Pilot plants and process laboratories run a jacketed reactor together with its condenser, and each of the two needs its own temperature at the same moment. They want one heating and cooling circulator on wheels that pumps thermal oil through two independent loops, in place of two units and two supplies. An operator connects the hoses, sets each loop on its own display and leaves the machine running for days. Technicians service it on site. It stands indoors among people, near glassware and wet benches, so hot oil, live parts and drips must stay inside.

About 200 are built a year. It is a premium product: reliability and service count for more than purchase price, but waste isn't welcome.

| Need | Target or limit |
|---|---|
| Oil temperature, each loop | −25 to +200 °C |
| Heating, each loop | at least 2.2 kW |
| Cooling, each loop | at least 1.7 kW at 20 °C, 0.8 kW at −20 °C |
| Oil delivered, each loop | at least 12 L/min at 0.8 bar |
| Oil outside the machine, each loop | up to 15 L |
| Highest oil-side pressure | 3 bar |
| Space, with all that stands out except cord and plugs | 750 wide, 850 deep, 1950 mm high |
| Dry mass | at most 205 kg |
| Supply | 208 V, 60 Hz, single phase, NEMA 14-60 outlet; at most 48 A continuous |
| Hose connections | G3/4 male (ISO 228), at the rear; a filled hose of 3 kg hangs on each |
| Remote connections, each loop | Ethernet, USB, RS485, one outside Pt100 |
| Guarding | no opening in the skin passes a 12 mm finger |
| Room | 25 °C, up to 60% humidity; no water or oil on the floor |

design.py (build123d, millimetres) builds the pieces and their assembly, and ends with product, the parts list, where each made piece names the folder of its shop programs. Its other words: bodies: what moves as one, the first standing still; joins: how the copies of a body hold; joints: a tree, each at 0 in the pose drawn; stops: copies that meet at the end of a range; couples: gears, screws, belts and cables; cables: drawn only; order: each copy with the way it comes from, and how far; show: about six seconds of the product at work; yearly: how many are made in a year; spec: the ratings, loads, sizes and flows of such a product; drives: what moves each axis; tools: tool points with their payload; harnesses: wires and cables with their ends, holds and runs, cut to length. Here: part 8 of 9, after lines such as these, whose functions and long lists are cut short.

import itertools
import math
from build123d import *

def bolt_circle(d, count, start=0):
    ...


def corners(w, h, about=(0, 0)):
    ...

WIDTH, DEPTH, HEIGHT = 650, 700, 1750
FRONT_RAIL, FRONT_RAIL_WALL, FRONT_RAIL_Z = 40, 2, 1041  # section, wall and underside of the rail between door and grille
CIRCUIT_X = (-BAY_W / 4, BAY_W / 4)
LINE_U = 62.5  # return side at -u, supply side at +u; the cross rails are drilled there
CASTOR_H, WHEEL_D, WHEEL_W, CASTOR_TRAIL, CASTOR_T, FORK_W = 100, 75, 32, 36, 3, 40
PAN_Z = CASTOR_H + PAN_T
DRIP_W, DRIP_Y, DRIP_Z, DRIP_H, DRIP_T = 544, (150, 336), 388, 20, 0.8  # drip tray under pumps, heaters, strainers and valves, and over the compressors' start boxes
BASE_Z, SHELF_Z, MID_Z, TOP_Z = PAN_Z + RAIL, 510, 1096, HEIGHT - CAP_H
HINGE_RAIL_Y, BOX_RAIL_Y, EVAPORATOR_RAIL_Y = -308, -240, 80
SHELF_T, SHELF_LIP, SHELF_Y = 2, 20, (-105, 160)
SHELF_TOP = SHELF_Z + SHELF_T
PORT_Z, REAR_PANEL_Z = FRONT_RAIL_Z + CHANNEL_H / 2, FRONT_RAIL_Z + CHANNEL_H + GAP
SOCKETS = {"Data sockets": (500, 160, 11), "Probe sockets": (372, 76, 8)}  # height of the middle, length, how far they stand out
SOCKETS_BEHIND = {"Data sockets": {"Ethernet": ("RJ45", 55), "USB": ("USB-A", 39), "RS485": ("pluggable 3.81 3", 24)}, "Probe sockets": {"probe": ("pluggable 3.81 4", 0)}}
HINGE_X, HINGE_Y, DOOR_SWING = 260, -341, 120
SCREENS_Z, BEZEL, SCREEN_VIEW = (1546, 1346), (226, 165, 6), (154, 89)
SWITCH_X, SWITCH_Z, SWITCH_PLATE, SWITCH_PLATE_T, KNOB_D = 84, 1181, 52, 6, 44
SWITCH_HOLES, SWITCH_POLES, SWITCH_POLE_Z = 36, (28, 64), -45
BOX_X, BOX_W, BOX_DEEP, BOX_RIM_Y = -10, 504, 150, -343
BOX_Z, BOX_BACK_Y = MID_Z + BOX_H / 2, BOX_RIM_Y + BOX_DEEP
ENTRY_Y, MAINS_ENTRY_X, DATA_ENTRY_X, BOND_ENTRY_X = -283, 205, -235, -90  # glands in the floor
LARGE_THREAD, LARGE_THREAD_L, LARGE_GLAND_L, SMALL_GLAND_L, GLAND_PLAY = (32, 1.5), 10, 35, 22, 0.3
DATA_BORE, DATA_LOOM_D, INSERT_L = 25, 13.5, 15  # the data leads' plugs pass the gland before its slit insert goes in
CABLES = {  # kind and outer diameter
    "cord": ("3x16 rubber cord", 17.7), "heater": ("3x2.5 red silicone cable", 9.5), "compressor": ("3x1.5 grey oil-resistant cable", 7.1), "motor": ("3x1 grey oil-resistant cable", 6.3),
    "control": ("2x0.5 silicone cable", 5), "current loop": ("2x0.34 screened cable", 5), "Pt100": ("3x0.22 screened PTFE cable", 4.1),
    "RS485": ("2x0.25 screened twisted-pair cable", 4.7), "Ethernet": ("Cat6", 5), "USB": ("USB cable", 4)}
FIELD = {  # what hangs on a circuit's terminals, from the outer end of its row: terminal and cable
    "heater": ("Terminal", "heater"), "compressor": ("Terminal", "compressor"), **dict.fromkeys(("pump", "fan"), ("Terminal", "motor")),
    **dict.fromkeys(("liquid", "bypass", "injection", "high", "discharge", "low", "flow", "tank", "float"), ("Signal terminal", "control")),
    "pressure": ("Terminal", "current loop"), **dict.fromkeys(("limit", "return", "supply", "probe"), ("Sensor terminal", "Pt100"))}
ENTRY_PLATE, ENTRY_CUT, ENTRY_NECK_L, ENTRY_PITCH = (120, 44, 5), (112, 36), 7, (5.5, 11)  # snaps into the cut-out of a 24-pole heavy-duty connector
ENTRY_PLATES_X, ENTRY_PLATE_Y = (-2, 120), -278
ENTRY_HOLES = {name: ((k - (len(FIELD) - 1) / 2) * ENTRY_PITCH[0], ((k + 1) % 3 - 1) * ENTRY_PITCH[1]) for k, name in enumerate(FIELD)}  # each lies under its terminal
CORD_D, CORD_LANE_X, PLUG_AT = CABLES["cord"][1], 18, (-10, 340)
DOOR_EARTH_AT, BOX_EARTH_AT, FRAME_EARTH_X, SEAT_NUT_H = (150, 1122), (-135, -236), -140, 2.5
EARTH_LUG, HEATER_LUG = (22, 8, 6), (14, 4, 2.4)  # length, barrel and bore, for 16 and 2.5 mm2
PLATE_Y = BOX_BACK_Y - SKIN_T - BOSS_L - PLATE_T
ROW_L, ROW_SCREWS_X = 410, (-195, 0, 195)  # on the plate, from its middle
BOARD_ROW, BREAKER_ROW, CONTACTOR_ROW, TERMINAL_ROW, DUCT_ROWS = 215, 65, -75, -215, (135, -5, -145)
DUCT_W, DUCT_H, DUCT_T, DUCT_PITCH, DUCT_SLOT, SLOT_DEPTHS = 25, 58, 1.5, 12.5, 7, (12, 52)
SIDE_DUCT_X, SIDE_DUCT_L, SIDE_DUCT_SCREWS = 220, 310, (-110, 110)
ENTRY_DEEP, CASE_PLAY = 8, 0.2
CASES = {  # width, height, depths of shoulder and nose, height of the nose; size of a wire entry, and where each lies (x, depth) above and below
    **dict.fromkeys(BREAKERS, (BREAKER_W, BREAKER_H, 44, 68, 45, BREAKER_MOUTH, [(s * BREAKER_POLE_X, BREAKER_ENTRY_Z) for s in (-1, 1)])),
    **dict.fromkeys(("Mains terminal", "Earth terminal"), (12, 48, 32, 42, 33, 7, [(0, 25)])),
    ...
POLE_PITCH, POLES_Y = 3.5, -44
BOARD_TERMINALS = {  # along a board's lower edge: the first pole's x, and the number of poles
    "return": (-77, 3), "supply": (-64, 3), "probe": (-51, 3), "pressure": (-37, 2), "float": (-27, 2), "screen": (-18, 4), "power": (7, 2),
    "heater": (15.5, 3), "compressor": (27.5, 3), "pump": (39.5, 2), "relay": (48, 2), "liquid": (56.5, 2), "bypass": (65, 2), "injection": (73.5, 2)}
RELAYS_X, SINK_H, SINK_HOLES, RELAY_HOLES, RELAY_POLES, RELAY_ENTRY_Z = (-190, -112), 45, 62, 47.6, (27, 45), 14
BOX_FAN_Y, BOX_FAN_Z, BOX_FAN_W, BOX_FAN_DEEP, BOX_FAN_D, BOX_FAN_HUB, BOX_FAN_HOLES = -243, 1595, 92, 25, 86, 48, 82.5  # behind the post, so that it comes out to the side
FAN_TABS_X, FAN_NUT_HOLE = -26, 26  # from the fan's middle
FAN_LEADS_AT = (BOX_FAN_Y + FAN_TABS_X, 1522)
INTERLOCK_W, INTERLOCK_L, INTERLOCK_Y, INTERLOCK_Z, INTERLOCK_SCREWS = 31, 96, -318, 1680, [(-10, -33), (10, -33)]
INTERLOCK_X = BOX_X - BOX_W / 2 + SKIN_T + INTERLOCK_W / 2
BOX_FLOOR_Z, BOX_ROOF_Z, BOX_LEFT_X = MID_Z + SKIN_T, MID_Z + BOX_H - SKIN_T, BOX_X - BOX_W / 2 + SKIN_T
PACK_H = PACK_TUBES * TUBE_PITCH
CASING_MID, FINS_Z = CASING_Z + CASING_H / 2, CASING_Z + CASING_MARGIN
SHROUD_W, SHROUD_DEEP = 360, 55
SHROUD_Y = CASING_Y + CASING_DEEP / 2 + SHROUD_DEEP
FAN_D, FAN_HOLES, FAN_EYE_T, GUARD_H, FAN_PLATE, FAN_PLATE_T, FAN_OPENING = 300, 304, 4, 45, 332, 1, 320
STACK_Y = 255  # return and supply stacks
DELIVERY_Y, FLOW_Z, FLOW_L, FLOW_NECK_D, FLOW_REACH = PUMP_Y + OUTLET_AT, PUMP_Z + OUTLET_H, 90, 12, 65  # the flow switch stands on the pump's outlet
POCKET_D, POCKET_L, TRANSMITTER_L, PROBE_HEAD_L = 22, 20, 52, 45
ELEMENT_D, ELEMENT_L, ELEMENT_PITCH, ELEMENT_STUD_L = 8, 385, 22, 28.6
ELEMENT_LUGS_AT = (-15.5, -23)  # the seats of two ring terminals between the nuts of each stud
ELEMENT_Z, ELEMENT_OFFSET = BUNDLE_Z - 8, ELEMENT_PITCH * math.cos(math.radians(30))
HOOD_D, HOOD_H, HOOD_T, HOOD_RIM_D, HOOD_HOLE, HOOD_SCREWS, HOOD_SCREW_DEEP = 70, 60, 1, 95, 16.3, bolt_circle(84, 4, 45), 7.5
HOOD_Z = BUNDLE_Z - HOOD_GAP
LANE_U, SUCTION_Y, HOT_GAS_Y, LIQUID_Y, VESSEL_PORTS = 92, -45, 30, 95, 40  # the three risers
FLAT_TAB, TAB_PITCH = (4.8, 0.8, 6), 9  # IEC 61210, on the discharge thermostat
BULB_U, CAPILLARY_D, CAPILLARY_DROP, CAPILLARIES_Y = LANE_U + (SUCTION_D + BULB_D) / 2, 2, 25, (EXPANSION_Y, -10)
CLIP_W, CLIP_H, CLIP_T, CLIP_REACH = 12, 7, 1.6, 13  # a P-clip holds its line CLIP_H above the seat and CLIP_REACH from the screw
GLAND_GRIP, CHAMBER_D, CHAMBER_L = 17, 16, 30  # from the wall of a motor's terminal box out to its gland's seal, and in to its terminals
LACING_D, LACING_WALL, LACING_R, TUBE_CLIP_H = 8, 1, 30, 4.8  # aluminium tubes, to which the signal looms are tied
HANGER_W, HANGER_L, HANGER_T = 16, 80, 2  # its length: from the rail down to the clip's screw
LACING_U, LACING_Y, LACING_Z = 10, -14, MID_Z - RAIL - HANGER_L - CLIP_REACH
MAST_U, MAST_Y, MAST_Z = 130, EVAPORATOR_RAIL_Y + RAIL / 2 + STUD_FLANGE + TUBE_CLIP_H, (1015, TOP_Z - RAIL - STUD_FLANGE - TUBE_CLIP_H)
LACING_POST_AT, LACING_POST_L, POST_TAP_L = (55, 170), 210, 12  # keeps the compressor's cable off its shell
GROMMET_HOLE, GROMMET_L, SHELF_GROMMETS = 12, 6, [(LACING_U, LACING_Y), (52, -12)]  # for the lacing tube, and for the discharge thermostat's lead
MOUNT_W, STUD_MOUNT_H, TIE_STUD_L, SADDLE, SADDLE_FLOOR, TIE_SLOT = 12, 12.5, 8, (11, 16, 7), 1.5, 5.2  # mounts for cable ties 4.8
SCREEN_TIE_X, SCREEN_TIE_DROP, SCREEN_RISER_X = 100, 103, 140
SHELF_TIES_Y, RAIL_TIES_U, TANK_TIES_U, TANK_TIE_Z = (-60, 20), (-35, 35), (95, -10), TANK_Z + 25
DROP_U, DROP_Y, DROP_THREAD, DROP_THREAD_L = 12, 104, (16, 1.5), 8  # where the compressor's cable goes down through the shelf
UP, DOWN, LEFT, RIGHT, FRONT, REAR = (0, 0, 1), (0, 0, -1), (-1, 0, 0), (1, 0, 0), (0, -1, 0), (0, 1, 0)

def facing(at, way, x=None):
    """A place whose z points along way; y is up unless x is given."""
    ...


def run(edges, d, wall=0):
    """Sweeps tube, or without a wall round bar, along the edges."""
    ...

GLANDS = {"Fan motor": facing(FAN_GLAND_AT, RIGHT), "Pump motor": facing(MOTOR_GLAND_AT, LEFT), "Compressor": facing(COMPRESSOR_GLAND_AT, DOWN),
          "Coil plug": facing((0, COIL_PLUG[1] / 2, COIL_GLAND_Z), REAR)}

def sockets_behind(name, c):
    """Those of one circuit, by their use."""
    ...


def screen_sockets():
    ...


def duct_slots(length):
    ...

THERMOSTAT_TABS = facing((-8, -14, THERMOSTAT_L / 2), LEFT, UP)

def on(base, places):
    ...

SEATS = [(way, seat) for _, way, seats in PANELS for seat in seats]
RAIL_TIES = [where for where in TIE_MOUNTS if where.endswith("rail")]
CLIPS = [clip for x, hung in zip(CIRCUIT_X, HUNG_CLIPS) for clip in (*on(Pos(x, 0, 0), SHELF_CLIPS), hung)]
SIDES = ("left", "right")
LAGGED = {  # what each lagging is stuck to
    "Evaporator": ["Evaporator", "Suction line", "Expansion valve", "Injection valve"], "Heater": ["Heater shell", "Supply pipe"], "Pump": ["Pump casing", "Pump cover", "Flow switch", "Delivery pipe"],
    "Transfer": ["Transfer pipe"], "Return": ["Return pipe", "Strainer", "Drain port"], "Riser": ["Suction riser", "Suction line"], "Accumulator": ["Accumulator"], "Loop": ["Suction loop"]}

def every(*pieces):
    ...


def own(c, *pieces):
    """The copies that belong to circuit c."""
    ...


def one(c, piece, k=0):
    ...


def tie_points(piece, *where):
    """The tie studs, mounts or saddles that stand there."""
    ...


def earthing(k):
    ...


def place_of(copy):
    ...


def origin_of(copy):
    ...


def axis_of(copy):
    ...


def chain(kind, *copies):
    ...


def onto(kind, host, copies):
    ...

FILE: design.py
def circuit_joins(c):
    """Copper is torch-brazed with silver filler ("solder"); stainless is TIG-welded under argon."""
    def n(piece, k=0):
        return one(c, piece, k)

    hairpins, bends, side = own(c, "Hairpin"), own(c, "Return bend"), SIDES[c].title()
    coil = [copy for pair in zip(hairpins, bends) for copy in pair] + hairpins[-1:]
    liners = every("Clip liner")[c * len(CLIPS) // 2:]
    expanded = [[tube, every("Fin pack")[int((origin_of(tube).Z - FINS_Z) // PACK_H)], "press"] for tube in hairpins]
    return [
        *expanded,
        *chain("solder", n("Compressor"), n("Discharge line"), n("Copper tee", 2), n("Hot gas riser"), n("Copper tee", 3), f"{side} hot gas line-1", n("Coupling"), *coil, n("Coupling", 1),
               f"{side} condensate line-1", n("Copper tee"), n("Long nipple"), n("Receiver"), n("Nipple"), n("Drier"), n("Long nipple", 1), n("Sight glass"), n("Nipple", 1), n("Copper tee", 1),
               n("Long nipple", 2), n("Solenoid valve"), n("Liquid line"), n("Expansion valve"), n("Nipple", 2), n("Copper tee", 4), n("Nipple", 3), n("Evaporator"), n("Suction nipple", 1),
               n("Suction tee", 2), n("Suction line"), n("Suction tee", 1), n("Suction nipple"), n("Suction tee"), n("Suction riser"), n("Accumulator"), n("Suction loop"), n("Compressor")),
        *chain("solder", n("Copper tee", 3), n("Hot gas riser", 1), n("Solenoid valve", 1), n("Nipple", 4), n("Bypass regulator"), n("Bypass line"), n("Copper tee", 4)),
        *chain("solder", n("Copper tee", 1), n("Injection bend"), n("Solenoid valve", 2), n("Injection line"), n("Injection valve"), n("Injection nipple"), n("Suction tee", 2)),
        [n("High pressure switch"), n("Copper tee", 2), "solder"], [n("Low pressure switch"), n("Suction tee"), "solder"],
        [n("Service valve"), n("Copper tee"), "solder"], [n("Service valve", 1), n("Suction tee", 1), "solder"],
        *onto("clamp", n("Suction line"), own(c, "Valve bulb")), [n("Discharge thermostat"), n("Discharge line"), "clamp"],
        *[[coil, valve, "clamp"] for coil, valve in zip(own(c, "Solenoid coil"), own(c, "Solenoid valve"))],
        [liners[0], n("Discharge line"), "clamp"], [liners[1], n("Long nipple", 1), "clamp"], [liners[3], f"{side} condensate line-1", "clamp"],
        [every("Clip liner")[len(CLIPS) + c], n("Downpipe"), "clamp"], *onto("weld", n("Evaporator tray"), own(c, "Tray side", "Downpipe")),
        *onto("press", n("Evaporator bracket"), own(c, "Tray nut")),
        [every("Tube clip")[c], n("Lacing tube"), "clamp"], *onto("clamp", n("Lacing mast"), every("Tube clip")[2 * c + 2:2 * c + 4]),
        *onto("weld", n("Tank trough"), tie_points("Tie stud", "tank")[2 * c:2 * c + 2]),
        *chain("weld", n("Hose port"), n("Weld cross"), n("Return pipe"), n("Expansion joint"), n("Strainer"), n("Weld stub", 2), n("Weld tee"), n("Pump casing"),
               n("Flow switch"), n("Expansion joint", 1), n("Delivery pipe"), n("Evaporator"),
               n("Transfer pipe"), n("Weld stub"), n("Heater shell"), n("Heater cap"), n("Supply pipe"), n("Weld cross", 1), n("Hose port", 1)),
        *chain("weld", n("Sensor boss"), n("Weld cross"), n("Expansion pipe"), n("Weld stub", 1), n("Tank trough"), n("Vent nozzle"), n("Valve body", 1), n("Weld tee", 1),
               n("Vent pipe"), n("Weld cross", 1), n("Sensor boss", 1)),
        *chain("weld", n("Weld tee"), n("Valve body"), n("Weld elbow"), n("Drain port")), [n("Sensor boss", 4), n("Weld tee", 1), "weld"], *onto("weld", n("Heater shell"), own(c, "Sensor boss")[5:7]),
        *chain("weld", n("Tank trough"), n("Standpipe"), n("Overflow pipe"), n("Weld elbow", 1), n("Overflow port"), "Port channel-1"),
        *[[plate, bar, "weld"] for plate in own(c, "Element flange", "Heater baffle") for bar in own(c, "Tie rod")],
        *onto("weld", n("Tank trough"), [*[n("Sensor boss", k) for k in (2, 3, 7)], *own(c, "Tank end", "Tank lid")]), *onto("weld", n("Tank lid"), own(c, "Tank end", "Tank neck", "Filler well")),
        [n("Heater flange"), n("Heater shell"), "weld"], *onto("weld", n("Element flange"), own(c, "Heating element")),
        *[join for k in (0, 1) for join in chain("press", n("Pump bush", k), n("Tolerance ring", k), n("Pump cover"))], [n("Wear ring"), n("Pump casing"), "press"],
        [n("Outer magnets"), n("Magnet cup"), "glue"], [n("Inner magnets"), n("Rotor hub"), "glue"], [n("Rotor sleeve"), n("Rotor hub"), "weld"], [n("Impeller shroud"), n("Impeller"), "weld"],
        *[[n(f"{name} lagging"), copy, "glue"] for name, pieces in LAGGED.items() for copy in own(c, *pieces)],
        *[[n("Port lagging", k), n("Hose port", k), "glue"] for k in (0, 1)], [n("Riser lagging"), n("Suction nipple"), "glue"],
    ]


def hinge(name, parent, body, copy, reverse=False, **more):
    """A hinge about the z of that copy."""
    return {"name": name, "type": "hinge", "on": parent, "moves": body, "at": list(origin_of(copy)), "axis": [-v if reverse else v for v in axis_of(copy)], **more}


CORNER_NAMES = ("front left", "front right", "rear left", "rear right")
FORK_COPIES, WHEEL_COPIES = every("Castor fork", "Brake castor fork"), every("Castor wheel", "Brake castor wheel")
VALVE_NAMES = [f"{side} {use}" for side in SIDES for use in ("drain", "vent")]

BODIES = {
    "frame": [],
    "door": every("Door", "Door gasket", "Hinge sleeve", "Hinge gusset", "Screen housing", "Screen glass", "Screen clamp", "Switch plate", "Switch body", "Switch screw", "Lock barrel", "Lock nut",
                  "Switch tongue", "Tongue stud", "Tongue nut") + earthing(0) + tie_points("Tie stud", "door") + tie_points("Tie mount", "door")
    + every("Loom stud")[:2] + [copy for piece in ("Loom nut", "Loom clip", "Loom clip liner") for copy in every(piece)[2:4]],
    "lock": ["Lock plug-1", "Lock cam-1", "Cam screw-1", "Key-1"],
    "spare key": ["Key ring-1", "Key-2"],
    "knob": ["Switch knob-1"],
    "box fan rotor": ["Box fan rotor-1"],
    **{f"{side} fan rotor": own(c, "Fan rotor") for c, side in enumerate(SIDES)},
    **{f"{side} motor rotor": own(c, "Motor shaft", "Motor key", "Magnet cup", "Outer magnets", "Set screw") for c, side in enumerate(SIDES)},
    **{f"{side} pump rotor": own(c, "Pump shaft", "Thrust washer", "Shaft key", "Shaft nut", "Rotor hub", "Inner magnets", "Rotor sleeve", "Impeller", "Impeller shroud") for c, side in enumerate(SIDES)},
    **{f"{name} ball": copies for name, *copies in zip(VALVE_NAMES, every("Valve ball"), every("Valve lever"), every("Lever nut"))},
    **{f"{name} fork": [fork] for name, fork in zip(CORNER_NAMES, FORK_COPIES)},
    **{f"{name} tyre": [wheel] for name, wheel in zip(CORNER_NAMES, WHEEL_COPIES)},
    **{f"{name} pedal": [pedal] for name, pedal in zip(CORNER_NAMES[2:], every("Castor pedal"))},
}

JOINTS = [
    hinge("door", "frame", "door", "Hinge pin-1", range=[0, DOOR_SWING], holds_by="hand"),
    hinge("lock", "door", "lock", "Lock plug-1", True, range=[0, 90]),
    hinge("key ring", "lock", "spare key", "Key-1", True, slack=True),
    hinge("main switch", "door", "knob", "Switch knob-1", True, range=[0, 90], holds_by=["Switch body-1", "Switch knob-1"]),
    hinge("box fan", "frame", "box fan rotor", "Box fan rotor-1"),
    *[hinge(f"{side} fan", "frame", f"{side} fan rotor", one(c, "Fan rotor")) for c, side in enumerate(SIDES)],
    *[hinge(f"{side} pump", "frame", f"{side} motor rotor", one(c, "Motor shaft"), True) for c, side in enumerate(SIDES)],
    *[hinge(f"{side} impeller", "frame", f"{side} pump rotor", one(c, "Pump bush"), True) for c, side in enumerate(SIDES)],
    *[hinge(name, "frame", f"{name} ball", ball, range=[0, 90], holds_by=[body, ball]) for name, body, ball in zip(VALVE_NAMES, every("Valve body"), every("Valve ball"))],
    *[hinge(f"{name} swivel", "frame", f"{name} fork", fork) for name, fork in zip(CORNER_NAMES, FORK_COPIES)],
    *[hinge(f"{name} wheel", f"{name} fork", f"{name} tyre", wheel) for name, wheel in zip(CORNER_NAMES, WHEEL_COPIES)],
    *[hinge(f"{name} brake", f"{name} fork", f"{name} pedal", pedal, axis=[-v for v in axis_of(wheel)], range=[0, 15], holds_by=[fork, pedal])
      for name, pedal, fork, wheel in zip(CORNER_NAMES[2:], every("Castor pedal"), FORK_COPIES[2:], WHEEL_COPIES[2:])],
]

DRIVES = [drive for c, side in enumerate(SIDES) for drive in (
    {"joint": f"{side} fan", "by": own(c, "Fan motor", "Fan rotor"), "rated": 0.35, "peak": 0.5, "speed": 1550 * 6, "brake": False},
    {"joint": f"{side} pump", "by": own(c, "Pump motor", "Motor shaft"), "rated": 0.7, "peak": 1.5, "speed": 3400 * 6, "brake": False})]
DRIVES.append({"joint": "box fan", "by": every("Box fan", "Box fan rotor"), "rated": 0.005, "peak": 0.007, "speed": 3000 * 6, "brake": False})


# ======== Wiring

WIRE_D = {0.5: 2.5, 0.75: 2.7, 1.5: 3.2, 2.5: 3.7, 16: 6.8}  # by mm2; all are insulated for 600 V, because they share the ducts
L1, L2, EARTH, PLUS, MINUS, SENSE = "black", "red", "green-yellow", "blue", "white", "violet"
STANDS_OUT = {"ferrule": 5, "screw": 2, "pluggable": 10, "RJ45": 22, "USB-A": 24, "M12": 40}  # from an end to where its lead is free
DUCTS_Z, SLOTS_X = [BOX_Z + row for row in DUCT_ROWS], [BOX_X + x for x in duct_slots(ROW_L)]
LANES = {name: itertools.cycle(itertools.product(depths, across)) for name, depths, across in (  # places in the ducts: twisted groups at the back, single control wires before them, mains in front
    ("group", range(8, 24, 5), (-5, 0, 5)), ("control", range(28, 38, 3), range(-6, 7, 3)), ("mains", (41, 45, 49), (-4, 0, 4)))}
BOARD_REFS = {use: f"J{k + 1}" for k, use in enumerate(("power", "return", "supply", "probe", "float", "pressure", "screen", "heater", "compressor", "pump", "relay", "liquid", "bypass", "injection"))}
LOADS = {"heater": (12, 2.5), "compressor": (7, 1.5), "pump": (2, 1.5), "fan": (0.5, 1.5)}  # amps, and mm2 on the plate
MAINS_A, SUPPLY_A, BOARD_A, COIL_A, SOLENOID_A, SCREEN_A, SMALL_A, SIGNAL_A = 44, 0.8, 2.1, 0.25, 0.4, 0.2, 0.1, 0.02
SOLENOID_USES, PT100 = ("liquid", "bypass", "injection"), ("force", "sense", "back")
CHAINS = {"float": ("+24V", "float_closed"), "tank": ("float_closed", "tank_closed"), "flow": ("tank_closed", "flow_closed"),
          "high": ("+24V", "high_closed"), "discharge": ("high_closed", "discharge_closed"), "low": ("discharge_closed", "compressor_closed")}  # the nets before and behind each switch
GATHER_Z = 1000  # under an entry plate its cables come together in two looms
SHEATH_PROUD = 4  # above an entry plate
CORES = {"heater": (2.5, "silicone"), "compressor": (1.5, ""), "motor": (1, ""), "control": (0.5, "silicone"), "current loop": (0.34, ""), "Pt100": (0.22, "PTFE"), "RS485": (0.25, "")}  # mm2 and insulation


def once_hung(copy):
    """The door's looms are laid in the box first; their tails are clipped and plugged to the door when it hangs open."""
    return {"after": "Leaf nut-2"} if copy in BODIES["door"] else {}


class Harness:
    """Ends and holds, and the wires and cables that are laid through them. A way names ends and holds in turn, with the points where the fitter leads it between them."""

    def __init__(self, name, after):
        self.name, self.after = name, after
        self.ends, self.holds, self.runs, self.wires, self.cables = {}, {}, {}, [], []
        self.seats, self.sizes = {}, {}

    def end(self, name, on, by, at, out, **more):
        self.ends[name] = {"on": on, "by": by, "at": Vector(at), "out": Vector(out), **once_hung(on), **more}
        return name

    def end_at(self, name, on, by, place, **more):
        """At a place on that copy, and out along its z."""
        face = Plane(place_of(more.get("drawn", on)) * place)
        return self.end(name, on, by, face.origin, face.z_dir, row=face.x_dir, **more)

    def clamps(self, copy, way, *poles, **more):
        """Ferrules in the upper or lower clamps of a device on the mounting plate; two wires in one clamp share a twin ferrule."""
        pins = [clamp_mouth(copy, way, pole) for pole in poles]
        name = f"{copy} {'upper' if way == UP else 'lower'} {''.join(str(pole + 1) for pole in poles)}"
        return self.end(name, copy, "ferrule", sum(pins, Vector()) / len(pins), way, **({"pins": dict(zip("1234", pins))} if len(pins) > 1 else {}), **more)

    def board(self, c, use, unused=0):
        """A terminal of the circuit's board, whose first poles may be unused."""
        name = f"{SIDES[c]} {BOARD_REFS[use]}"
        self.ends[name] = {"board": one(c, "Controller board"), "ref": BOARD_REFS[use]}
        x, poles = BOARD_TERMINALS[use]
        self.seats[name] = (place_of(one(c, "Controller board")) * Pos(x + (unused + poles - 1) * POLE_PITCH / 2, POLES_Y - 4.5, 5.5)).position
        return name

    def earth_lug(self, name, k, **more):
        stud, _, lug, _ = earthing(k)
        length, barrel, _ = HEATER_LUG if lug.startswith("Heater") else EARTH_LUG
        return self.end_at(name, stud, "ring M5", facing((length, 0, barrel / 2 + 0.3), RIGHT, UP), drawn=lug, **more)

    def strip(self, name, at, along):
        self.ends[name] = {"by": "strip", "at": Vector(at), "along": Vector(along)}
        return name

    def hold(self, name, at, along, **more):
        self.holds[name] = {"at": Vector(at), "along": Vector(along), **more}
        return name

    def grip(self, copy, place, name=None):
        """A gland, membrane or clip that closes round the z of that place."""
        bore = Plane(place_of(copy) * place)
        return self.hold(name or copy, bore.origin, bore.z_dir, by=copy, **once_hung(copy))

    def clip(self, liner):
        return self.grip(liner, Pos(0, 0, CLIP_W / 2))

    def tie(self, name, copy, seat, off, along):
        """The bundle lies on that point of the copy, toward off."""
        self.seats[name] = Vector(off)
        return self.hold(name, seat, along, tie=copy, **once_hung(copy))

    def mount(self, copy):
        top = Plane(place_of(copy)).offset(SADDLE[2] if "saddle" in copy else STUD_MOUNT_H)
        return self.tie(copy, copy, top.origin, top.z_dir, top.x_dir)

    def lay(self, d, way, how):
        stops = [k for k, step in enumerate(way) if isinstance(step, str)]
        for a, b in zip(stops, stops[1:]):
            key = frozenset((way[a], way[b]))
            self.runs.setdefault(key, {"via": list(way[a:b + 1]), **how})
            self.sizes.setdefault(key, []).append(d)

    def trunk(self, *way, **how):
        """Runs that several leads share."""
        self.lay(0, way, how)
        return [step for step in way if isinstance(step, str)]

    def wire(self, net, mm2, colour, amps, *way, pins=(1, 1), kind="600 V", **how):
        self.lay(WIRE_D.get(mm2, 0), way, how)
        self.wires.append([net, f"{way[0]}.{pins[0]}", f"{way[-1]}.{pins[1]}", f"{mm2} mm2 {colour} {'flex ' * (mm2 > 6)}{kind}".strip(), amps])

    def cable(self, use, cores, *way, pins=("1234", "1234"), **how):
        """Cores are net, colour and amps, on those pins of its two ends; a ready-made lead has none."""
        kind, d = CABLES[use]
        self.lay(d, way, how)
        inside = {"cores": [[net, a, b, colour, amps] for (net, colour, amps), a, b in zip(cores, *pins)]} if cores else {"amps": 0.5 if use == "USB" else SIGNAL_A}
        self.cables.append({"kind": kind, "d": d, "from": way[0], "to": way[-1], **inside})

    def where(self, name):
        """Where a free length starts, and its direction there."""
        if name in self.holds:
            bundle = max((1.2 if sum(d > 0 for d in ds) > 1 else 1) * math.hypot(*ds) for key, ds in self.sizes.items() if name in key)
            return self.holds[name]["at"] + self.seats.get(name, Vector()) * (bundle / 2), self.holds[name]["along"]
        end = self.ends[name]
        out = end.get("out", end.get("along", Vector(DOWN)))
        stands = 0 if "drawn" in end else STANDS_OUT.get(end.get("by", "ferrule").split()[0], 0)
        return end.get("at", self.seats.get(name)) + out * stands, Vector(end.get("exit", out))

    def cut(self, run):
        """A run that is neither dressed nor given a length is cut as long as the fair curve through its points."""
        a, *points, b = run["via"]
        if "dressed" in run or any(isinstance(step, int) for step in points):
            return run
        (start, leaving), (stop, coming) = self.where(a), self.where(b)
        curve = [start, *map(Vector, points), stop]
        ways = [way * (math.copysign(1, way.dot(leg)) if name in self.holds or "along" in self.ends[name] else s)
                for name, way, leg, s in ((a, leaving, curve[1] - start, 1), (b, coming, stop - curve[-2], -1))]
        return {**run, "via": [a, round(Edge.make_spline(curve, ways).length + 0.2, 1), *points, b]}

    def listed(self):
        return {"name": self.name, "after": self.after, "ends": self.ends, "holds": {name: {**hold, "at": self.where(name)[0]} for name, hold in self.holds.items()},
                "runs": [self.cut(run) for run in self.runs.values()], "wires": self.wires, "cables": self.cables}


def square(start, *moves):
    """Corners of a run that goes along one axis at a time: ("x", 120) goes on to x = 120."""
    points = [tuple(start)]
    for axis, to in moves:
        points.append(tuple(to if name == axis else v for name, v in zip("xyz", points[-1])))
    return points


def clamp_mouth(copy, way, pole):
    piece, at = copy.rpartition("-")[0], origin_of(copy)
    if piece == "Heater relay":
        return at + Vector(RELAY_POLES[0] * (pole - 0.5), -RELAY_ENTRY_Z, way[2] * 30)
    x, depth = CASES[piece][-1][pole]
    return at + Vector(x, -depth, way[2] * CASES[piece][1] / 2)


def terminals(c):
    """Each circuit's row is the mirror of the other's: loads outside, sensors inside."""
    left = {piece: iter(own(c, piece)[::-1 if c else 1]) for piece, _ in FIELD.values()}
    return {use: next(left[piece]) for use, (piece, _) in FIELD.items()}


def duct_at(z):
    return min(range(len(DUCTS_Z)), key=lambda k: abs(DUCTS_Z[k] - z))


def into_duct(start, out, d, toward):
    """From behind a ferrule straight through the nearest slot on the way toward that x: the corner, the slot, and the turn in the duct's middle."""
    middle, corner, play = DUCTS_Z[duct_at(start.Z)], start + out * 3.5, max(DUCT_SLOT - d - 2, 0) / 2
    x = min(SLOTS_X, key=lambda x: abs(x - start.X - math.copysign(1.5, toward - start.X)))
    depth = min(max(PLATE_Y - start.Y, SLOT_DEPTHS[0] + d / 2 + 0.5), SLOT_DEPTHS[1] - d)
    slot = Vector(min(max(start.X, x - play), x + play), PLATE_Y - depth, middle - out.Z * (DUCT_W - DUCT_T) / 2)
    return corner, slot, corner + (slot - corner) * ((middle - corner.Z) / (slot.Z - corner.Z))


def duct_points(a, b, d, lane):
    """From one free length's start to another's: across or along one duct, or round through the side duct."""
    (depth, across), one_row = next(LANES[lane]), duct_at(a[0].Z) == duct_at(b[0].Z)
    side_x = BOX_X - SIDE_DUCT_X + across

    def half(start, out, other):
        toward = other.X if one_row else side_x
        corner, slot, turn = into_duct(start, out, d, toward)
        if one_row and abs(toward - start.X) < 2 * DUCT_PITCH:
            return [corner, slot]
        settled = [Vector(turn.X + math.copysign(30, toward - turn.X), PLATE_Y - depth, turn.Z + across)] * (abs(toward - turn.X) > 90)
        return [corner, turn, *settled] + [Vector(side_x, PLATE_Y - depth, turn.Z + across)] * (not one_row)

    return half(*a, b[0]) + half(*b, a[0])[::-1]


def ducted(harness, a, points, b, **how):
    """A run names the duct that holds most of it. Those that lie about half in the side duct meet at the mouth of their longer row."""
    ends, bends = [harness.where(end)[0] for end in (a, b)], [k for k, point in enumerate(points) if point.X < BOX_X - ROW_L / 2]

    def run(duct, *way):
        return harness.trunk(*way, dressed=True, **({"in": duct} if duct else {}), **how)

    if not bends:
        return run(every("Wire duct")[duct_at(ends[0].Z)] if abs(ends[0].X - ends[1].X) > 3 * DUCT_PITCH else None, a, *points, b)
    if ends[1].X > ends[0].X + 2 * DUCT_W:
        return ducted(harness, b, points[::-1], a, **how)[::-1]
    first, last = (points[k] for k in bends)
    row, share = every("Wire duct")[duct_at(first.Z)], (ends[0].X + ends[1].X - 2 * first.X) / abs(first.Z - last.Z)
    if not 0.65 < share < 1.6:
        return run(row if share > 1 else "Side duct-1", a, *points, b)
    bend = Vector(BOX_X - SIDE_DUCT_X, PLATE_Y - DUCT_H / 2, DUCTS_Z[duct_at(first.Z)])
    mouth = harness.hold(f"mouth of {row}", bend + Vector(DUCT_W, 0, 0), RIGHT)
    return run(row, a, *points[:bends[0]], mouth) + run("Side duct-1", mouth, bend, *points[bends[1]:], b)[1:]


def panel_wire(harness, net, mm2, colour, amps, a, b, pin=1):
    points = duct_points(harness.where(a), harness.where(b), WIRE_D[mm2], "mains" if colour in (L1, L2, EARTH) else "control")
    harness.wire(net, mm2, colour, amps, *ducted(harness, a, points, b), pins=(pin, 1))


def panel_group(harness, nets, colours, amps, a, b):
    """Wires of 0.5 mm2, twisted together."""
    way = ducted(harness, a, duct_points(harness.where(a), harness.where(b), 2 * WIRE_D[0.5], "group"), b, cover="twisted")
    for pin, (net, colour) in enumerate(zip(nets, colours), 1):
        harness.wire(net, 0.5, colour, amps, *way, pins=(pin, pin))


def power_panel(c):
    """Breaker, contactor and terminal of heater, compressor and pump; the fan runs with the compressor."""
    h, terminal, relay = Harness(f"{SIDES[c].title()} power panel", "Board screw-12"), terminals(c), one(c, "Heater relay")
    for load, breaker, contactor in zip(LOADS, own(c, "Load breaker", "Compressor overload", "Pump overload"), own(c, "Contactor")):
        uses = [load] + ["fan"] * (load == "compressor")
        for pole, colour in enumerate((L1, L2)):
            net, (amps, mm2), feed = f"{SIDES[c]} {load} L{pole + 1}", LOADS[load], h.clamps(contactor, DOWN, pole)
            panel_wire(h, f"{net} feed", mm2, colour, sum(LOADS[use][0] for use in uses), h.clamps(breaker, DOWN, pole), h.clamps(contactor, UP, pole))
            if (load, pole) == ("heater", 0):
                panel_wire(h, f"{net} relay", mm2, colour, amps, feed, h.clamps(relay, UP, 0))
                feed = h.clamps(relay, UP, 1)
            for use in uses:
                panel_wire(h, net, mm2, colour, LOADS[use][0], feed, h.clamps(terminal[use], UP, pole + 1))
    return h


def control_panel(c):
    h, terminal = Harness(f"{SIDES[c].title()} control panel", "Door switch screw-2"), terminals(c)
    limiter, relay, contactor = one(c, "Limiter"), one(c, "Heater relay"), dict(zip(LOADS, own(c, "Contactor")))

    def field(use, *levels):
        return h.clamps(terminal[use], UP, *levels)

    def control(net, a, b, pin=1, amps=COIL_A):
        panel_wire(h, net, 0.5, MINUS if net.endswith("_low") else PLUS, amps, a, b, pin)

    def supply(pole, k):
        return h.clamps("Control supply-1", UP, 4 * pole + 2 * c + k)

    for k, (net, end) in enumerate((("24V", supply(0, 0)), ("VIN", h.board(c, "power")))):  # the board's plus goes through its own contact of the door switch
        (x, y), (start, out) = corners(6, 6, (INTERLOCK_X, INTERLOCK_Y))[2 * c + k], h.where(end)
        contact = h.end(f"door contact {k + 1}", "Door switch-1", "ferrule", (x, y, INTERLOCK_Z - INTERLOCK_L + ENTRY_DEEP), DOWN)
        lane = Vector(SLOTS_X[0], PLATE_Y - 40 - 3 * (2 * c + k), DUCTS_Z[0] + 3 * (2 * c + k) - 3)
        level = DUCTS_Z[0] + 33 - 3 * (2 * c + k)
        corner, slot, turn = into_duct(start, out, WIRE_D[0.75], lane.X)
        h.wire(net, 0.75, PLUS, BOARD_A, end, corner, *([turn, lane] if turn.X > lane.X + DUCT_PITCH else [slot]), (lane.X, lane.Y, level), (x, y, level), contact, dressed=True, **({"in": "Wire duct-1"} if start.X > BOX_X else {}))
    panel_wire(h, "GND", 0.75, MINUS, BOARD_A, h.board(c, "power"), supply(1, 0), 2)
    for pole, (net, colour) in enumerate((("24V", PLUS), ("GND", MINUS))):
        panel_wire(h, net, 0.75, colour, SMALL_A, supply(pole, 1), h.clamps(limiter, UP, pole))

    control("+24V", h.board(c, "heater"), field("float", 0))  # the two chains that the contactors' coils hang on
    control("float_closed", h.board(c, "float", 1), field("float", 1), 2, SIGNAL_A)
    control("flow_closed", field("flow", 1), h.clamps(contactor["pump"], DOWN, 2))
    control("pump_running", h.clamps(contactor["pump"], UP, 2), h.clamps(limiter, UP, 2))
    control("heater_closed", h.clamps(limiter, UP, 3), h.clamps(contactor["heater"], UP, 3))
    control("+24V", h.board(c, "compressor"), field("high", 0))
    control("compressor_closed", field("low", 1), h.clamps(contactor["compressor"], UP, 3))
    for first, then in (("float", "tank"), ("tank", "flow"), ("high", "discharge"), ("discharge", "low")):  # links between neighbouring terminals
        ends = field(first, 1), field(then, 0)
        h.wire(f"{first}_closed", 0.5, PLUS, COIL_A, ends[0], *[h.where(end)[0] + Vector(0, 0, 14) for end in ends], ends[1], dressed=True)
    for load, copy in contactor.items():
        poles = BOARD_TERMINALS[load][1]
        control(f"{load}_closed" if poles == 3 else "+24V", h.board(c, load), h.clamps(copy, UP, 3), poles - 1)
        control(f"{load}_low", h.board(c, load), h.clamps(copy, DOWN, 3), poles)
    for pole, (net, colour) in enumerate((("+24V", PLUS), ("relay_low", MINUS))):  # down beside the heat sink, and up into the relay
        board, end = h.board(c, "relay"), h.clamps(relay, DOWN, pole)
        beside, under = origin_of(relay) + Vector(32, 6 + 4 * pole, 36), h.where(end)[0] - Vector(0, 0, 20 - 5 * pole)
        points = [*duct_points(h.where(board), (beside, Vector(UP)), WIRE_D[0.5], "control"), Vector(beside.X, beside.Y, under.Z), under]
        h.wire(net, 0.5, colour, SIGNAL_A, *ducted(h, board, points, end), pins=(pole + 1, 1))

    for use in SOLENOID_USES:
        panel_group(h, ("+24V", f"{use}_low"), (PLUS, MINUS), SOLENOID_A, h.board(c, use), field(use, 0, 1))
    panel_group(h, ("pressure_feed", "pressure_loop"), (PLUS, SENSE), SIGNAL_A, h.board(c, "pressure"), field("pressure", 1, 2))
    for use in ("return", "supply", "probe", "limit"):
        panel_group(h, [f"{use}_{wire}" for wire in PT100], (SENSE, SENSE, MINUS), SIGNAL_A, h.clamps(limiter, DOWN, 0, 1, 2) if use == "limit" else h.board(c, use), field(use, 1, 2, 3))
    return h


def auxiliary_wiring():
    """The 24 V supply and the box's fan behind their C4 breaker, and the earth of the supply's minus."""
    h, (y, z) = Harness("Supply and box fan", "Box fan screw-4"), FAN_LEADS_AT
    for pole, colour in enumerate((L1, L2)):
        panel_wire(h, f"auxiliary L{pole + 1}", 0.75, colour, SUPPLY_A, h.clamps("Light breaker-1", DOWN, pole), h.clamps("Control supply-1", DOWN, pole))
    panel_wire(h, "PE", 1.5, EARTH, 0, h.clamps("Earth terminal-1", UP, 0), h.clamps("Control supply-1", DOWN, 2))
    panel_wire(h, "PE>GND", 1.5, EARTH, 0, h.clamps("Earth terminal-2", UP, 0), h.clamps("Control supply-1", UP, 8))
    fan = h.end_at("fan", "Box fan-1", "spade 2.8", facing((FAN_TABS_X, -BOX_FAN_W / 2, 20), FRONT), pitch=5)
    saddle = origin_of(tie_points("Tie saddle", "plate")[1])
    mouth = h.hold("duct end", (BOX_X + ROW_L / 2 - 10, PLATE_Y - 10, DUCTS_Z[1]), RIGHT)
    sleeve = h.trunk(mouth, (saddle.X, PLATE_Y - 10, DUCTS_Z[1]), h.mount(tie_points("Tie saddle", "plate")[1]), (saddle.X, PLATE_Y - 11, z - 25), (saddle.X - 9, PLATE_Y - 25, z - 8), (saddle.X - 9, y, z),
                     h.grip("Box gland-2", Pos(0, 0, GLAND_GRIP)), (h.where(fan)[0].X, y, z), fan, dressed=True, cover="sleeve")
    feeds = [(f"auxiliary L{pole + 1}", colour, h.clamps("Light breaker-1", DOWN, pole)) for pole, colour in enumerate((L1, L2))] + [("PE", EARTH, h.clamps("Earth terminal-3", UP, 0))]
    for pin, (net, colour, feed) in enumerate(feeds, 1):
        points = duct_points(h.where(feed), (Vector(BOX_X + ROW_L / 2 - 40, PLATE_Y - 15, DUCTS_Z[1] + DUCT_W), Vector(DOWN)), WIRE_D[0.75], "mains")
        h.wire(net, 0.75, colour, SMALL_A * (net != "PE"), *ducted(h, feed, points[:-2], mouth), *sleeve[1:], pins=(1, pin))
    return h


def earth_bonds():
    h = Harness("Earth bonds", "Earth nut-3")
    box, frame = (h.clamps(f"Earth terminal-{k}", DOWN, 0) for k in (1, 2))
    h.wire("PE", 16, EARTH, 0, box, h.earth_lug("box", 1))
    h.wire("PE", 16, EARTH, 0, frame, h.grip("Box gland-1", Pos(0, 0, GLAND_GRIP)), ((BOND_ENTRY_X + FRAME_EARTH_X) / 2, ENTRY_Y - 10, FRONT_RAIL_Z - 32), h.earth_lug("frame", 2, fitted_in_place=True))
    return h


def mains_cord():
    """Over 2 m of it lie outside. It is threaded in from the rear, and its earth core is the longest."""
    h, floor = Harness("Mains cord", "Plug screw-6"), CORD_D / 2
    plug = h.end_at("plug", "Mains plug-1", "screw", facing((0, 0, 0), DOWN), drawn="Mains plug-1", fitted_in_place=True)
    sheath = h.strip("sheath", (MAINS_ENTRY_X, ENTRY_Y, MID_Z + LARGE_THREAD_L), UP)
    glands = [h.grip(gland, Pos(0, 0, LARGE_GLAND_L - 10)) for gland in every("Cable gland")]
    outside = [(-110, 430, floor), (-20, 760, floor), (200, 760, floor), (180, 560, floor), (60, 470, 150), (10, 450, 600), (0, 440, PORT_Z - 100)]
    cores = [("PE", EARTH, 0), ("mains L1", L1, MAINS_A), ("mains L2", L2, MAINS_A)]
    h.cable("cord", cores, plug, *outside, glands[1], h.clip("Loom clip liner-6"), (CORD_LANE_X + 10, -45, 1030), (130, -120, 1004), (195, -180, 966), h.clip("Loom clip liner-2"), 116, glands[0], sheath)
    for pin, ((net, colour, amps), terminal) in enumerate(zip(cores, ["Earth terminal-4"] + every("Mains terminal")), 1):
        h.wire(net, 16, colour, amps, sheath, h.clamps(terminal, DOWN, 0), pins=(pin, 1))
    return h


def door_mains():
    """Out to the main switch and back to the main breaker, with the door's earth."""
    h, saddle = Harness("Door mains loom", "Plug screw-6"), tie_points("Tie saddle", "plate")[0]
    x = origin_of(saddle).X
    low, meet = h.mount(saddle), h.hold("meet", (x, PLATE_Y - 70, DUCTS_Z[1] + 8), FRONT)
    h.trunk(low, (x + 4, PLATE_Y - 24, DUCTS_Z[1] - 45), meet, cover="ties")
    loom = h.trunk(meet, h.clip("Loom clip liner-1"), cover="ties") + h.trunk("Loom clip liner-1", 240, (205, -322, 1260), h.clip("Loom clip liner-3"), cover="spiral")[1:]
    past_duct = [(x - 9 + 5 * k, PLATE_Y - 20, DUCTS_Z[2] - DUCT_W / 2) for k in range(3)]
    h.wire("PE", 16, EARTH, 0, h.clamps("Earth terminal-4", UP, 0), past_duct[0], low, *loom, h.earth_lug("door", 0))
    for pole, colour in enumerate((L1, L2)):
        breaker = h.clamps("Main breaker-1", DOWN, pole)
        start = h.where(breaker)[0]
        h.trunk(breaker, (start.X + 22, start.Y, DUCTS_Z[1] - 3 + 6 * pole), (x - 12, start.Y - 10, DUCTS_Z[1] - 2 + 6 * pole), meet)
        for s, net, way in ((-1, "mains", (h.clamps(every("Mains terminal")[pole], UP, 0), past_duct[pole + 1], low)), (1, "switched", (breaker,))):
            end = h.end_at(f"switch {net} L{pole + 1}", "Switch body-1", "ferrule", facing((SWITCH_POLES[0] * (pole - 0.5), s * SWITCH_POLES[1] / 2, SWITCH_POLE_Z), (0, s, 0)))
            start, riser_x, level = h.where(end)[0], 146 - 10 * pole, SWITCH_Z + s * (68 - 10 * pole)
            h.wire(f"{net} L{pole + 1}", 16, colour, MAINS_A, *way, *loom, (riser_x, -318, SWITCH_Z + s * 30), ((riser_x + start.X) / 2, start.Y, level), end)
    return h


def screen_loom():
    """24 V and RS485 from each board to its screen; Ethernet, USB and a second RS485 from each screen to the data sockets; the outside probes' leads to theirs."""
    h = Harness("Screen and socket loom", "Plug screw-6")
    door, box, post, side_rail, box_rail = ([h.mount(copy) for copy in tie_points("Tie mount", where)] for where in ("door", "box", "post", "side rail", "box rail"))
    hinge_way = h.trunk(h.clip("Loom clip liner-4"), 280, (195, -314, 1595), h.clip("Loom clip liner-5"), cover="spiral")
    on_door = [h.trunk(*ties, hinge_way[0], cover="ties")[:-1] + hinge_way for ties in (door[:1], door[1:])]
    outward = h.trunk(hinge_way[-1], *box, h.grip("Data gland insert-1", Pos(0, 0, INSERT_L / 2)), *post, cover="ties")[1:]
    between_boards = h.trunk(box[0], (BOX_X - 12, ENTRY_Y + 25, BOX_ROOF_Z - 52), h.mount(tie_points("Tie saddle", "plate")[2]), cover="ties")
    h.trunk(box_rail[0], origin_of("Loom hanger-1") + Vector(0, -HANGER_W - 2, HANGER_L - 18), box_rail[1])
    for c, side in enumerate(SIDES):
        screen = {use: h.end_at(f"{side} screen {use}", one(c, "Screen housing"), *socket) for use, socket in screen_sockets().items()}
        wall = {use: h.end_at(f"{side} {use} socket", f"{unit}-1", *socket, keyed="marked L or R; either does no harm in the other's socket")
                for unit in SOCKETS for use, socket in sockets_behind(unit, c).items()}
        board = h.board(c, "screen")
        for plug in screen.values():
            start = h.where(plug)[0]
            h.trunk(plug, (start.X + 25, start.Y + 8, min(start.Z - 25, SCREENS_Z[c] - SCREEN_TIE_DROP)), on_door[c][0])
        start, out = h.where(board)
        sheath = h.strip(f"{side} bus sheath", (BOX_X, PLATE_Y - 17 - 8 * c, DUCTS_Z[0] + 22), DOWN)
        corner, _, turn = into_duct(start, out, DUCT_SLOT, BOX_X)
        to_duct = [*on_door[c], *between_boards, sheath]
        to_board = h.trunk(sheath, h.where(sheath)[0] - Vector(0, 0, 26), turn, corner, board, dressed=True, **{"in": "Wire duct-1"})
        for pin, (net, colour) in enumerate((("SCREEN_24V", PLUS), ("GND", MINUS)), 1):
            h.wire(net, 0.5, colour, SCREEN_A, screen["24 V"], *to_duct, board, pins=(pin, pin), kind="flex 600 V")
        bus = [("GND", "screen", 0), ("A", "white", SIGNAL_A), ("B", "brown", SIGNAL_A)]
        h.cable("RS485", bus, screen["RS485"], *to_duct)
        for pin, (net, colour, amps) in enumerate(bus, 1):
            h.wire(net, CORES["RS485"][0], colour.replace("screen", "grey"), amps, *to_board, pins=(pin, pin + 1), kind="")
        for use in SOCKETS_BEHIND["Data sockets"]:
            loop = h.where(wall[use])[0] + Vector(35, 0, 45)  # lets the socket come out of the panel to be unplugged
            h.cable(use, [(f"outside {net}", *core) for net, *core in bus if use == "RS485"], screen[use], *on_door[c], *outward, loop, wall[use], pins=("456", "123"))
        field_cable(h, c, "probe", pt100_cores("probe"), (15 + 25 * c, BOX_RAIL_Y - 14, GATHER_Z + 48), *box_rail, *post, *side_rail, h.where(wall["probe"])[0] + Vector(45, 0, 30), wall["probe"])
    return h


def pt100_cores(use):
    return [("PE", "screen", 0)] + [(f"{use}_{wire}", colour, SIGNAL_A) for wire, colour in zip(PT100, ("red", "red", "white"))]


def field_cable(harness, c, use, cores, *way, pins="1234"):
    """It is pushed up through its membrane and stripped just above it; its cores get their ferrules then. A screen goes on as a sleeved drain wire."""
    kind, plate, name = FIELD[use][1], one(c, "Entry plate"), f"{SIDES[c]} {use}"
    terminal = harness.clamps(terminals(c)[use], DOWN, *range(len(cores)))
    sheath = harness.strip(f"{name} sheath", (place_of(plate) * Pos(*ENTRY_HOLES[use], ENTRY_PLATE[2] + SHEATH_PROUD)).position, UP)
    harness.cable(kind, cores, sheath, harness.grip(plate, Pos(*ENTRY_HOLES[use], ENTRY_PLATE[2] / 2), f"{name} entry"), *way, pins=("1234", pins))
    mm2, insulation = CORES[kind]
    for pin, (net, colour, amps) in enumerate(cores, 1):
        harness.wire(net, mm2, EARTH if net == "PE" else colour, amps, sheath, terminal, pins=(pin, pin), kind=insulation)


def gather(harness, c, uses):
    x = sum((place_of(one(c, "Entry plate")) * Pos(*ENTRY_HOLES[use])).position.X for use in uses) / len(uses)
    return harness.hold("gather", (x, ENTRY_PLATE_Y, GATHER_Z), DOWN)

def power_loom(c):
    """Down the side of the fan shroud and back along the shelf, well away from the signals."""
    h, s = Harness(f"{SIDES[c].title()} power loom", f"Earth nut-{4 + c}"), 2 * c - 1

    def at(u, y, z):
        return Vector(CIRCUIT_X[c] + u, y, z)

    def motor(use, piece):
        copy, gland = one(c, piece), GLANDS[piece]
        return h.grip(copy, gland * Pos(0, 0, GLAND_GRIP), f"{use} gland"), h.end_at(use, copy, "ferrule", gland * Pos(0, 0, -CHAMBER_L), pitch=4)

    shroud = [h.mount(copy) for copy in tie_points("Tie saddle", "shroud") if s * origin_of(copy).X > 0]
    shelf = [h.mount(copy) for copy in tie_points("Tie saddle", "shelf")[2 * c:2 * c + 2]]
    under_hanger = [at(LACING_U, BOX_RAIL_Y - 8, LACING_Z - 38)] * (c == 0)
    round_shroud = (s * (SHROUD_W / 2 + 16), SHROUD_Y + 2, SHELF_TOP + 26)
    h.trunk(shroud[2], round_shroud, at(25 + 12 * c, SHELF_Y[0] - 12, SHELF_TOP + 18), shelf[0], cover="spiral")  # wrapped where it passes the folds of shroud and shelf
    trunk = h.trunk(gather(h, c, LOADS), *under_hanger, *shroud[:3], *shelf, cover="ties")
    fan = place_of(one(c, "Fan motor"))
    guard = h.tie("guard", one(c, "Fan motor"), (fan * Pos(139, 0, GUARD_H + 1)).position, REAR, RIGHT)
    hood, sheath = h.grip(one(c, "Hood gland"), Pos(0, 0, GLAND_GRIP)), h.strip("sheath", at(LINE_U, STACK_Y, HOOD_Z - HOOD_H + DROP_THREAD_L), UP)
    ways = {"heater": (*trunk, h.clip(every("Clip liner")[4 * c + 2]), at(42, SHELF_Y[1] + 15, SHELF_TOP + 6), at(56, STACK_Y - 32, SHELF_Z - 16), hood, sheath),
            "compressor": (*trunk, at(22, DROP_Y - 28, SHELF_TOP + 46), h.grip(one(c, "Shelf gland"), Pos(0, 0, GLAND_GRIP)), at(42, 132, DRIP_Z),
                           *[h.tie(f"post {k + 1}", one(c, "Lacing post"), at(LACING_POST_AT[0], LACING_POST_AT[1] - LACING_D / 2, PAN_Z + z), FRONT, UP) for k, z in enumerate((LACING_POST_L - 10, 110))],
                           at(58, 205, PAN_Z + 45), at(15, 246, PAN_Z + 18), *motor("compressor", "Compressor")),  # a drip loop, which lets the compressor rock
            "pump": (*trunk[:-1], at(36, 0, SHELF_TOP + 70), *motor("pump", "Pump motor")),
            "fan": (trunk[0], *(shroud if c else shroud[:2]), (fan * Pos(192, 0, 10)).position + Vector(0, 0, 12), (fan * Pos(170, 0, GUARD_H + 2)).position, guard, *motor("fan", "Fan motor"))}
    for use, way in ways.items():
        net = f"{SIDES[c]} {use.replace('fan', 'compressor')}"
        field_cable(h, c, use, [("PE", EARTH, 0), (f"{net} L1", L1, LOADS[use][0]), (f"{net} L2", L2, LOADS[use][0])], *way)

    def in_hood(r, angle, z):
        return at(LINE_U, STACK_Y, ELEMENT_Z + z) + Vector(*bolt_circle(2 * r, 1, angle)[0])

    def ring_on(leg, seat, **more):
        spot = in_hood(ELEMENT_PITCH, 60 * leg, ELEMENT_LUGS_AT[seat])
        element = min(own(c, "Heating element"), key=lambda copy: (origin_of(copy) - spot).length)
        return h.end(f"stud {leg % 6 + 1} {('upper', 'lower')[seat]}", element, "ring M4", spot, (in_hood(0, 0, ELEMENT_LUGS_AT[seat]) - spot).normalized(), **(more or {"row": UP}))

    amps, mm2 = LOADS["heater"]
    h.wire("PE", mm2, EARTH, 0, sheath, in_hood(0, 0, -36), in_hood(29, 270, -36), in_hood(29, 270, 2), h.earth_lug("heater earth", 3 + c), kind="silicone", dressed=True)
    for pole, colour in enumerate((L1, L2)):  # each core goes to one stud with an angled lug, and two links from there put the three elements in parallel
        net = f"{SIDES[c]} heater L{pole + 1}"
        h.wire(net, mm2, colour, amps, sheath, ring_on(3 * pole, 1 - pole, exit=DOWN), pins=(pole + 2, 1), kind="silicone", dressed=True)
        for k in (2, 4):
            h.wire(net, 1.5, colour, amps / 3, ring_on(3 * pole, pole), ring_on(3 * pole + k, pole), kind="PTFE", dressed=True)
    return h


def signal_loom(c):
    """Back under the lacing tube, and from its corner down the tube and up the mast. Sensors and switches come with their leads."""
    h, tube, mast = Harness(f"{SIDES[c].title()} signal loom", "Plug screw-6"), one(c, "Lacing tube"), one(c, "Lacing mast")

    def at(u, y, z):
        return Vector(CIRCUIT_X[c] + u, y, z)

    def lead(use, piece, place, k=0):
        return h.end_at(use, one(c, piece, k), "lead", place)

    def coil(use):
        k = SOLENOID_USES.index(use)
        return h.end_at(use, one(c, "Solenoid coil", k), "screw", GLANDS["Coil plug"] * Pos(0, 0, SMALL_GLAND_L), drawn=one(c, "Coil plug", k))

    uses = [use for use in FIELD if use not in (*LOADS, "probe")]
    level = [h.tie(f"tube {k + 1}", tube, at(LACING_U, y, LACING_Z - LACING_D / 2), DOWN, REAR) for k, y in enumerate((-145, -75))]
    down = [h.tie(f"tube {k + 3}", tube, at(LACING_U, LACING_Y - LACING_D / 2, z), FRONT, UP) for k, z in enumerate((890, 790, 710, 630))]
    up = [h.tie(f"mast {k + 1}", mast, at(MAST_U, MAST_Y + LACING_D / 2, z), REAR, UP) for k, z in enumerate((1030, 1130, 1235, 1340, 1420, 1500, 1590))]
    rail, tank = ([h.mount(copy) for copy in tie_points("Tie mount", where)[2 * c:2 * c + 2]] for where in ("evaporator rail", "tank"))
    trunk = h.trunk(gather(h, c, uses), *level, cover="ties")
    h.trunk(level[-1], *down[:2], cover="ties")
    fork = h.hold("fork", at(60, 75, 965), (0.7, 0.7, 0))
    h.trunk(level[-1], at(26, -15, 958), fork, *up[:4], cover="ties")
    head, switch_end = Pos(0, 0, PROBE_HEAD_L), Pos(0, 0, 62)
    ways = {
        "liquid": (fork, at(125, 140, 935), at(126, 158, 875), coil("liquid")),
        "bypass": (fork, *up[:2], at(118, 98, 1178), coil("bypass")),
        "injection": (*down[:2], at(14, -22, 730), at(50, -13, 698), coil("injection")),
        "high": (*down, at(1, 5, 592), lead("high", "High pressure switch", switch_end)),
        "discharge": (*down, at(*SHELF_GROMMETS[1], SHELF_TOP + 15), at(*SHELF_GROMMETS[1], SHELF_Z - 10), h.end_at("discharge", one(c, "Discharge thermostat"), "spade 4.8", THERMOSTAT_TABS, pitch=TAB_PITCH, fitted_in_place=True)),
        "low": (*down[:2], at(-4, -40, 748), lead("low", "Low pressure switch", switch_end)),
        "flow": (*down[:2], at(-10, 10, 725), lead("flow", "Flow switch", facing((0, -FLOW_REACH, FLOW_L / 2), FRONT))),
        "tank": (fork, *up[:6], at(136, 72, 1556), at(126, 28, TANK_TIE_Z - 2), *tank, at(-35, -10, TANK_TIE_Z), at(-36, -50, TANK_TIE_Z), lead("tank", "Tank thermostat", head)),
        "float": (fork, *up, at(122, 114, 1725), lead("float", "Float switch", facing((6, 0, 11), RIGHT))),
        "pressure": (fork, *up[:4], h.end_at("pressure", one(c, "Pressure transmitter"), "M12 5", facing((0, 0, TRANSMITTER_L), UP, REAR), exit=RIGHT)),
        "limit": (at(24, -15, 965), at(52, 80, 995), lead("limit", "Limit sensor", head)),
        "return": (at(-10, -15, 985), rail[0], lead("return", "Line sensor", head)),
        "supply": (at(24, -15, 995), rail[1], lead("supply", "Line sensor", head, 1))}
    for use, way in ways.items():
        kind = FIELD[use][1]
        cores = {"Pt100": pt100_cores(use), "current loop": [("PE", "screen", 0), ("pressure_feed", "brown", SIGNAL_A), ("pressure_loop", "blue", SIGNAL_A)],
                 "control": [("+24V", "brown", SOLENOID_A), (f"{use}_low", "blue", SOLENOID_A)] if use in SOLENOID_USES else [(net, colour, COIL_A) for net, colour in zip(CHAINS.get(use, ()), ("brown", "blue"))]}
        field_cable(h, c, use, cores[kind], *trunk, *way, pins="513" if use == "pressure" else "1234")
    return h


HARNESSES = [*[make(c) for make in (power_panel, control_panel) for c in (0, 1)], auxiliary_wiring(), earth_bonds(),
             *[make(c) for make in (power_loom, signal_loom) for c in (0, 1)], mains_cord(), door_mains(), screen_loom()]


def capillary(c, valve, bulb_z, aside):
    """From the head of a thermostatic valve down beside the suction line, and up into its bulb, with bends of three diameters where there is room."""
    head, through = origin_of(one(c, valve)) + Vector(0, 0, 34), []
    points = [Vector(at) for at in square(head, ("z", head.Z + 15), ("y", aside), ("x", CIRCUIT_X[c] + BULB_U), ("z", bulb_z - CAPILLARY_DROP), ("y", SUCTION_Y), ("z", bulb_z + 1))]
    legs = [(a, b) for a, b in zip(points, points[1:]) if a != b]
    for k, (a, b) in enumerate(legs):
        way, bend = (b - a).normalized(), min(3 * CAPILLARY_D, 0.45 * (b - a).length)
        through += [["frame", list(at), list(way)] for at in (a + way * bend * (k > 0), b - way * bend * (k < len(legs) - 1))]
    return {"d": CAPILLARY_D, "finish": "copper", "through": through}


# ======== Order of assembly


def put(copies, way=None, travel=60):
    copies = [copies] if isinstance(copies, str) else copies
    return {"put": copies, **({"from": way, "travel": travel} if way else {})}


def lead_in(copies, *moves):
    """Moves (way, length), from the piece's place outward."""
    return {**put(copies), "path": [[v * length for v in way] for way, length in moves]}


def in_turn(copies, way, travel=60):
    return [put(copy, way, travel) for copy in copies]


def fasten(*sets, travel=50):
    """Screws, nuts and the like, each along its own axis."""
    steps = []
    for copies in sets:
        ways = dict.fromkeys(tuple(axis_of(copy)) for copy in copies)
        steps += [put([copy for copy in copies if tuple(axis_of(copy)) == way], way, travel) for way in ways]
    return steps


def reach_in(side, *sets, lift=20):
    """Each set is brought in from that side of the cabinet, or each copy from the nearest, and then put on along its own axis."""
    def opening(copy):
        return side or max((LEFT, RIGHT, FRONT, REAR), key=lambda way: origin_of(copy).dot(Vector(way)))

    steps = []
    for copies in sets:
        ways = {copy: (tuple(axis_of(copy)), opening(copy)) for copy in copies}
        steps += [lead_in([copy for copy in copies if ways[copy] == way], (way[0], lift), (way[1], DEPTH)) for way in dict.fromkeys(ways.values())]
    return steps


def stack_up(copies, lift=20):
    """Each comes in from the right, and is set down on the one before."""
    return [lead_in(copy, (UP, lift), (RIGHT, WIDTH)) for copy in copies]


def group(name, *steps):
    return {"group": name, "steps": steps}


def frame_steps():
    posts, sides, bosses = every("Post"), every("Side rail"), every("Panel boss")
    return [
        put(posts[0]), put(sides[::2], REAR), put(posts[2], REAR), put(every("Cross rail", "Front rail", "Port channel"), RIGHT), put(sides[1::2], RIGHT), put(posts[1::2], RIGHT),
        *fasten(every("Panel tab"), bosses[:len(SEATS)], every("Leaf stud") + ["Hinge pin-1"], every("Overflow port")), *in_turn(earthing(2)[:2], REAR, 30),
        *fasten(every("Mast stud"), ["Loom stud-3"], *[tie_points("Tie stud", where) for where in ("post", *RAIL_TIES)]),
        put(every("Loom hanger"), DOWN, 100), put(every("Tray runner"), REAR, 200), put(every("Coil lug"), FRONT), *reach_in(None, every("Rail sleeve"), lift=110),
        group("pan", put("Base pan-1"), put(every("Castor stud"), UP)), put("@pan", DOWN), *fasten(every("Pan bolt")), *reach_in(None, every("Pan nut"), lift=100),
        *fasten(every("Insulator nut")), put(every("Cable gland")[-1], REAR), lead_in(every("Gland nut")[-1], (FRONT, 60), (UP, HEIGHT - PORT_Z + 30)),
        *[put(own(c, "Castor plate", "Castor fork", "Castor wheel"), DOWN, 100) for c in (0, 1)],
        *[put(own(c, "Brake castor plate", "Brake castor fork", "Brake castor wheel", "Castor pedal"), DOWN, 100) for c in (0, 1)],
        *[lead_in(own(0, "Castor nut")[k::2], (way, 55), (DOWN, CASTOR_H)) for k, way in enumerate((LEFT, RIGHT))], *reach_in(None, every("Castor bolt"), lift=100),
        *fasten(own(1, "Castor nut"), travel=CASTOR_H)]
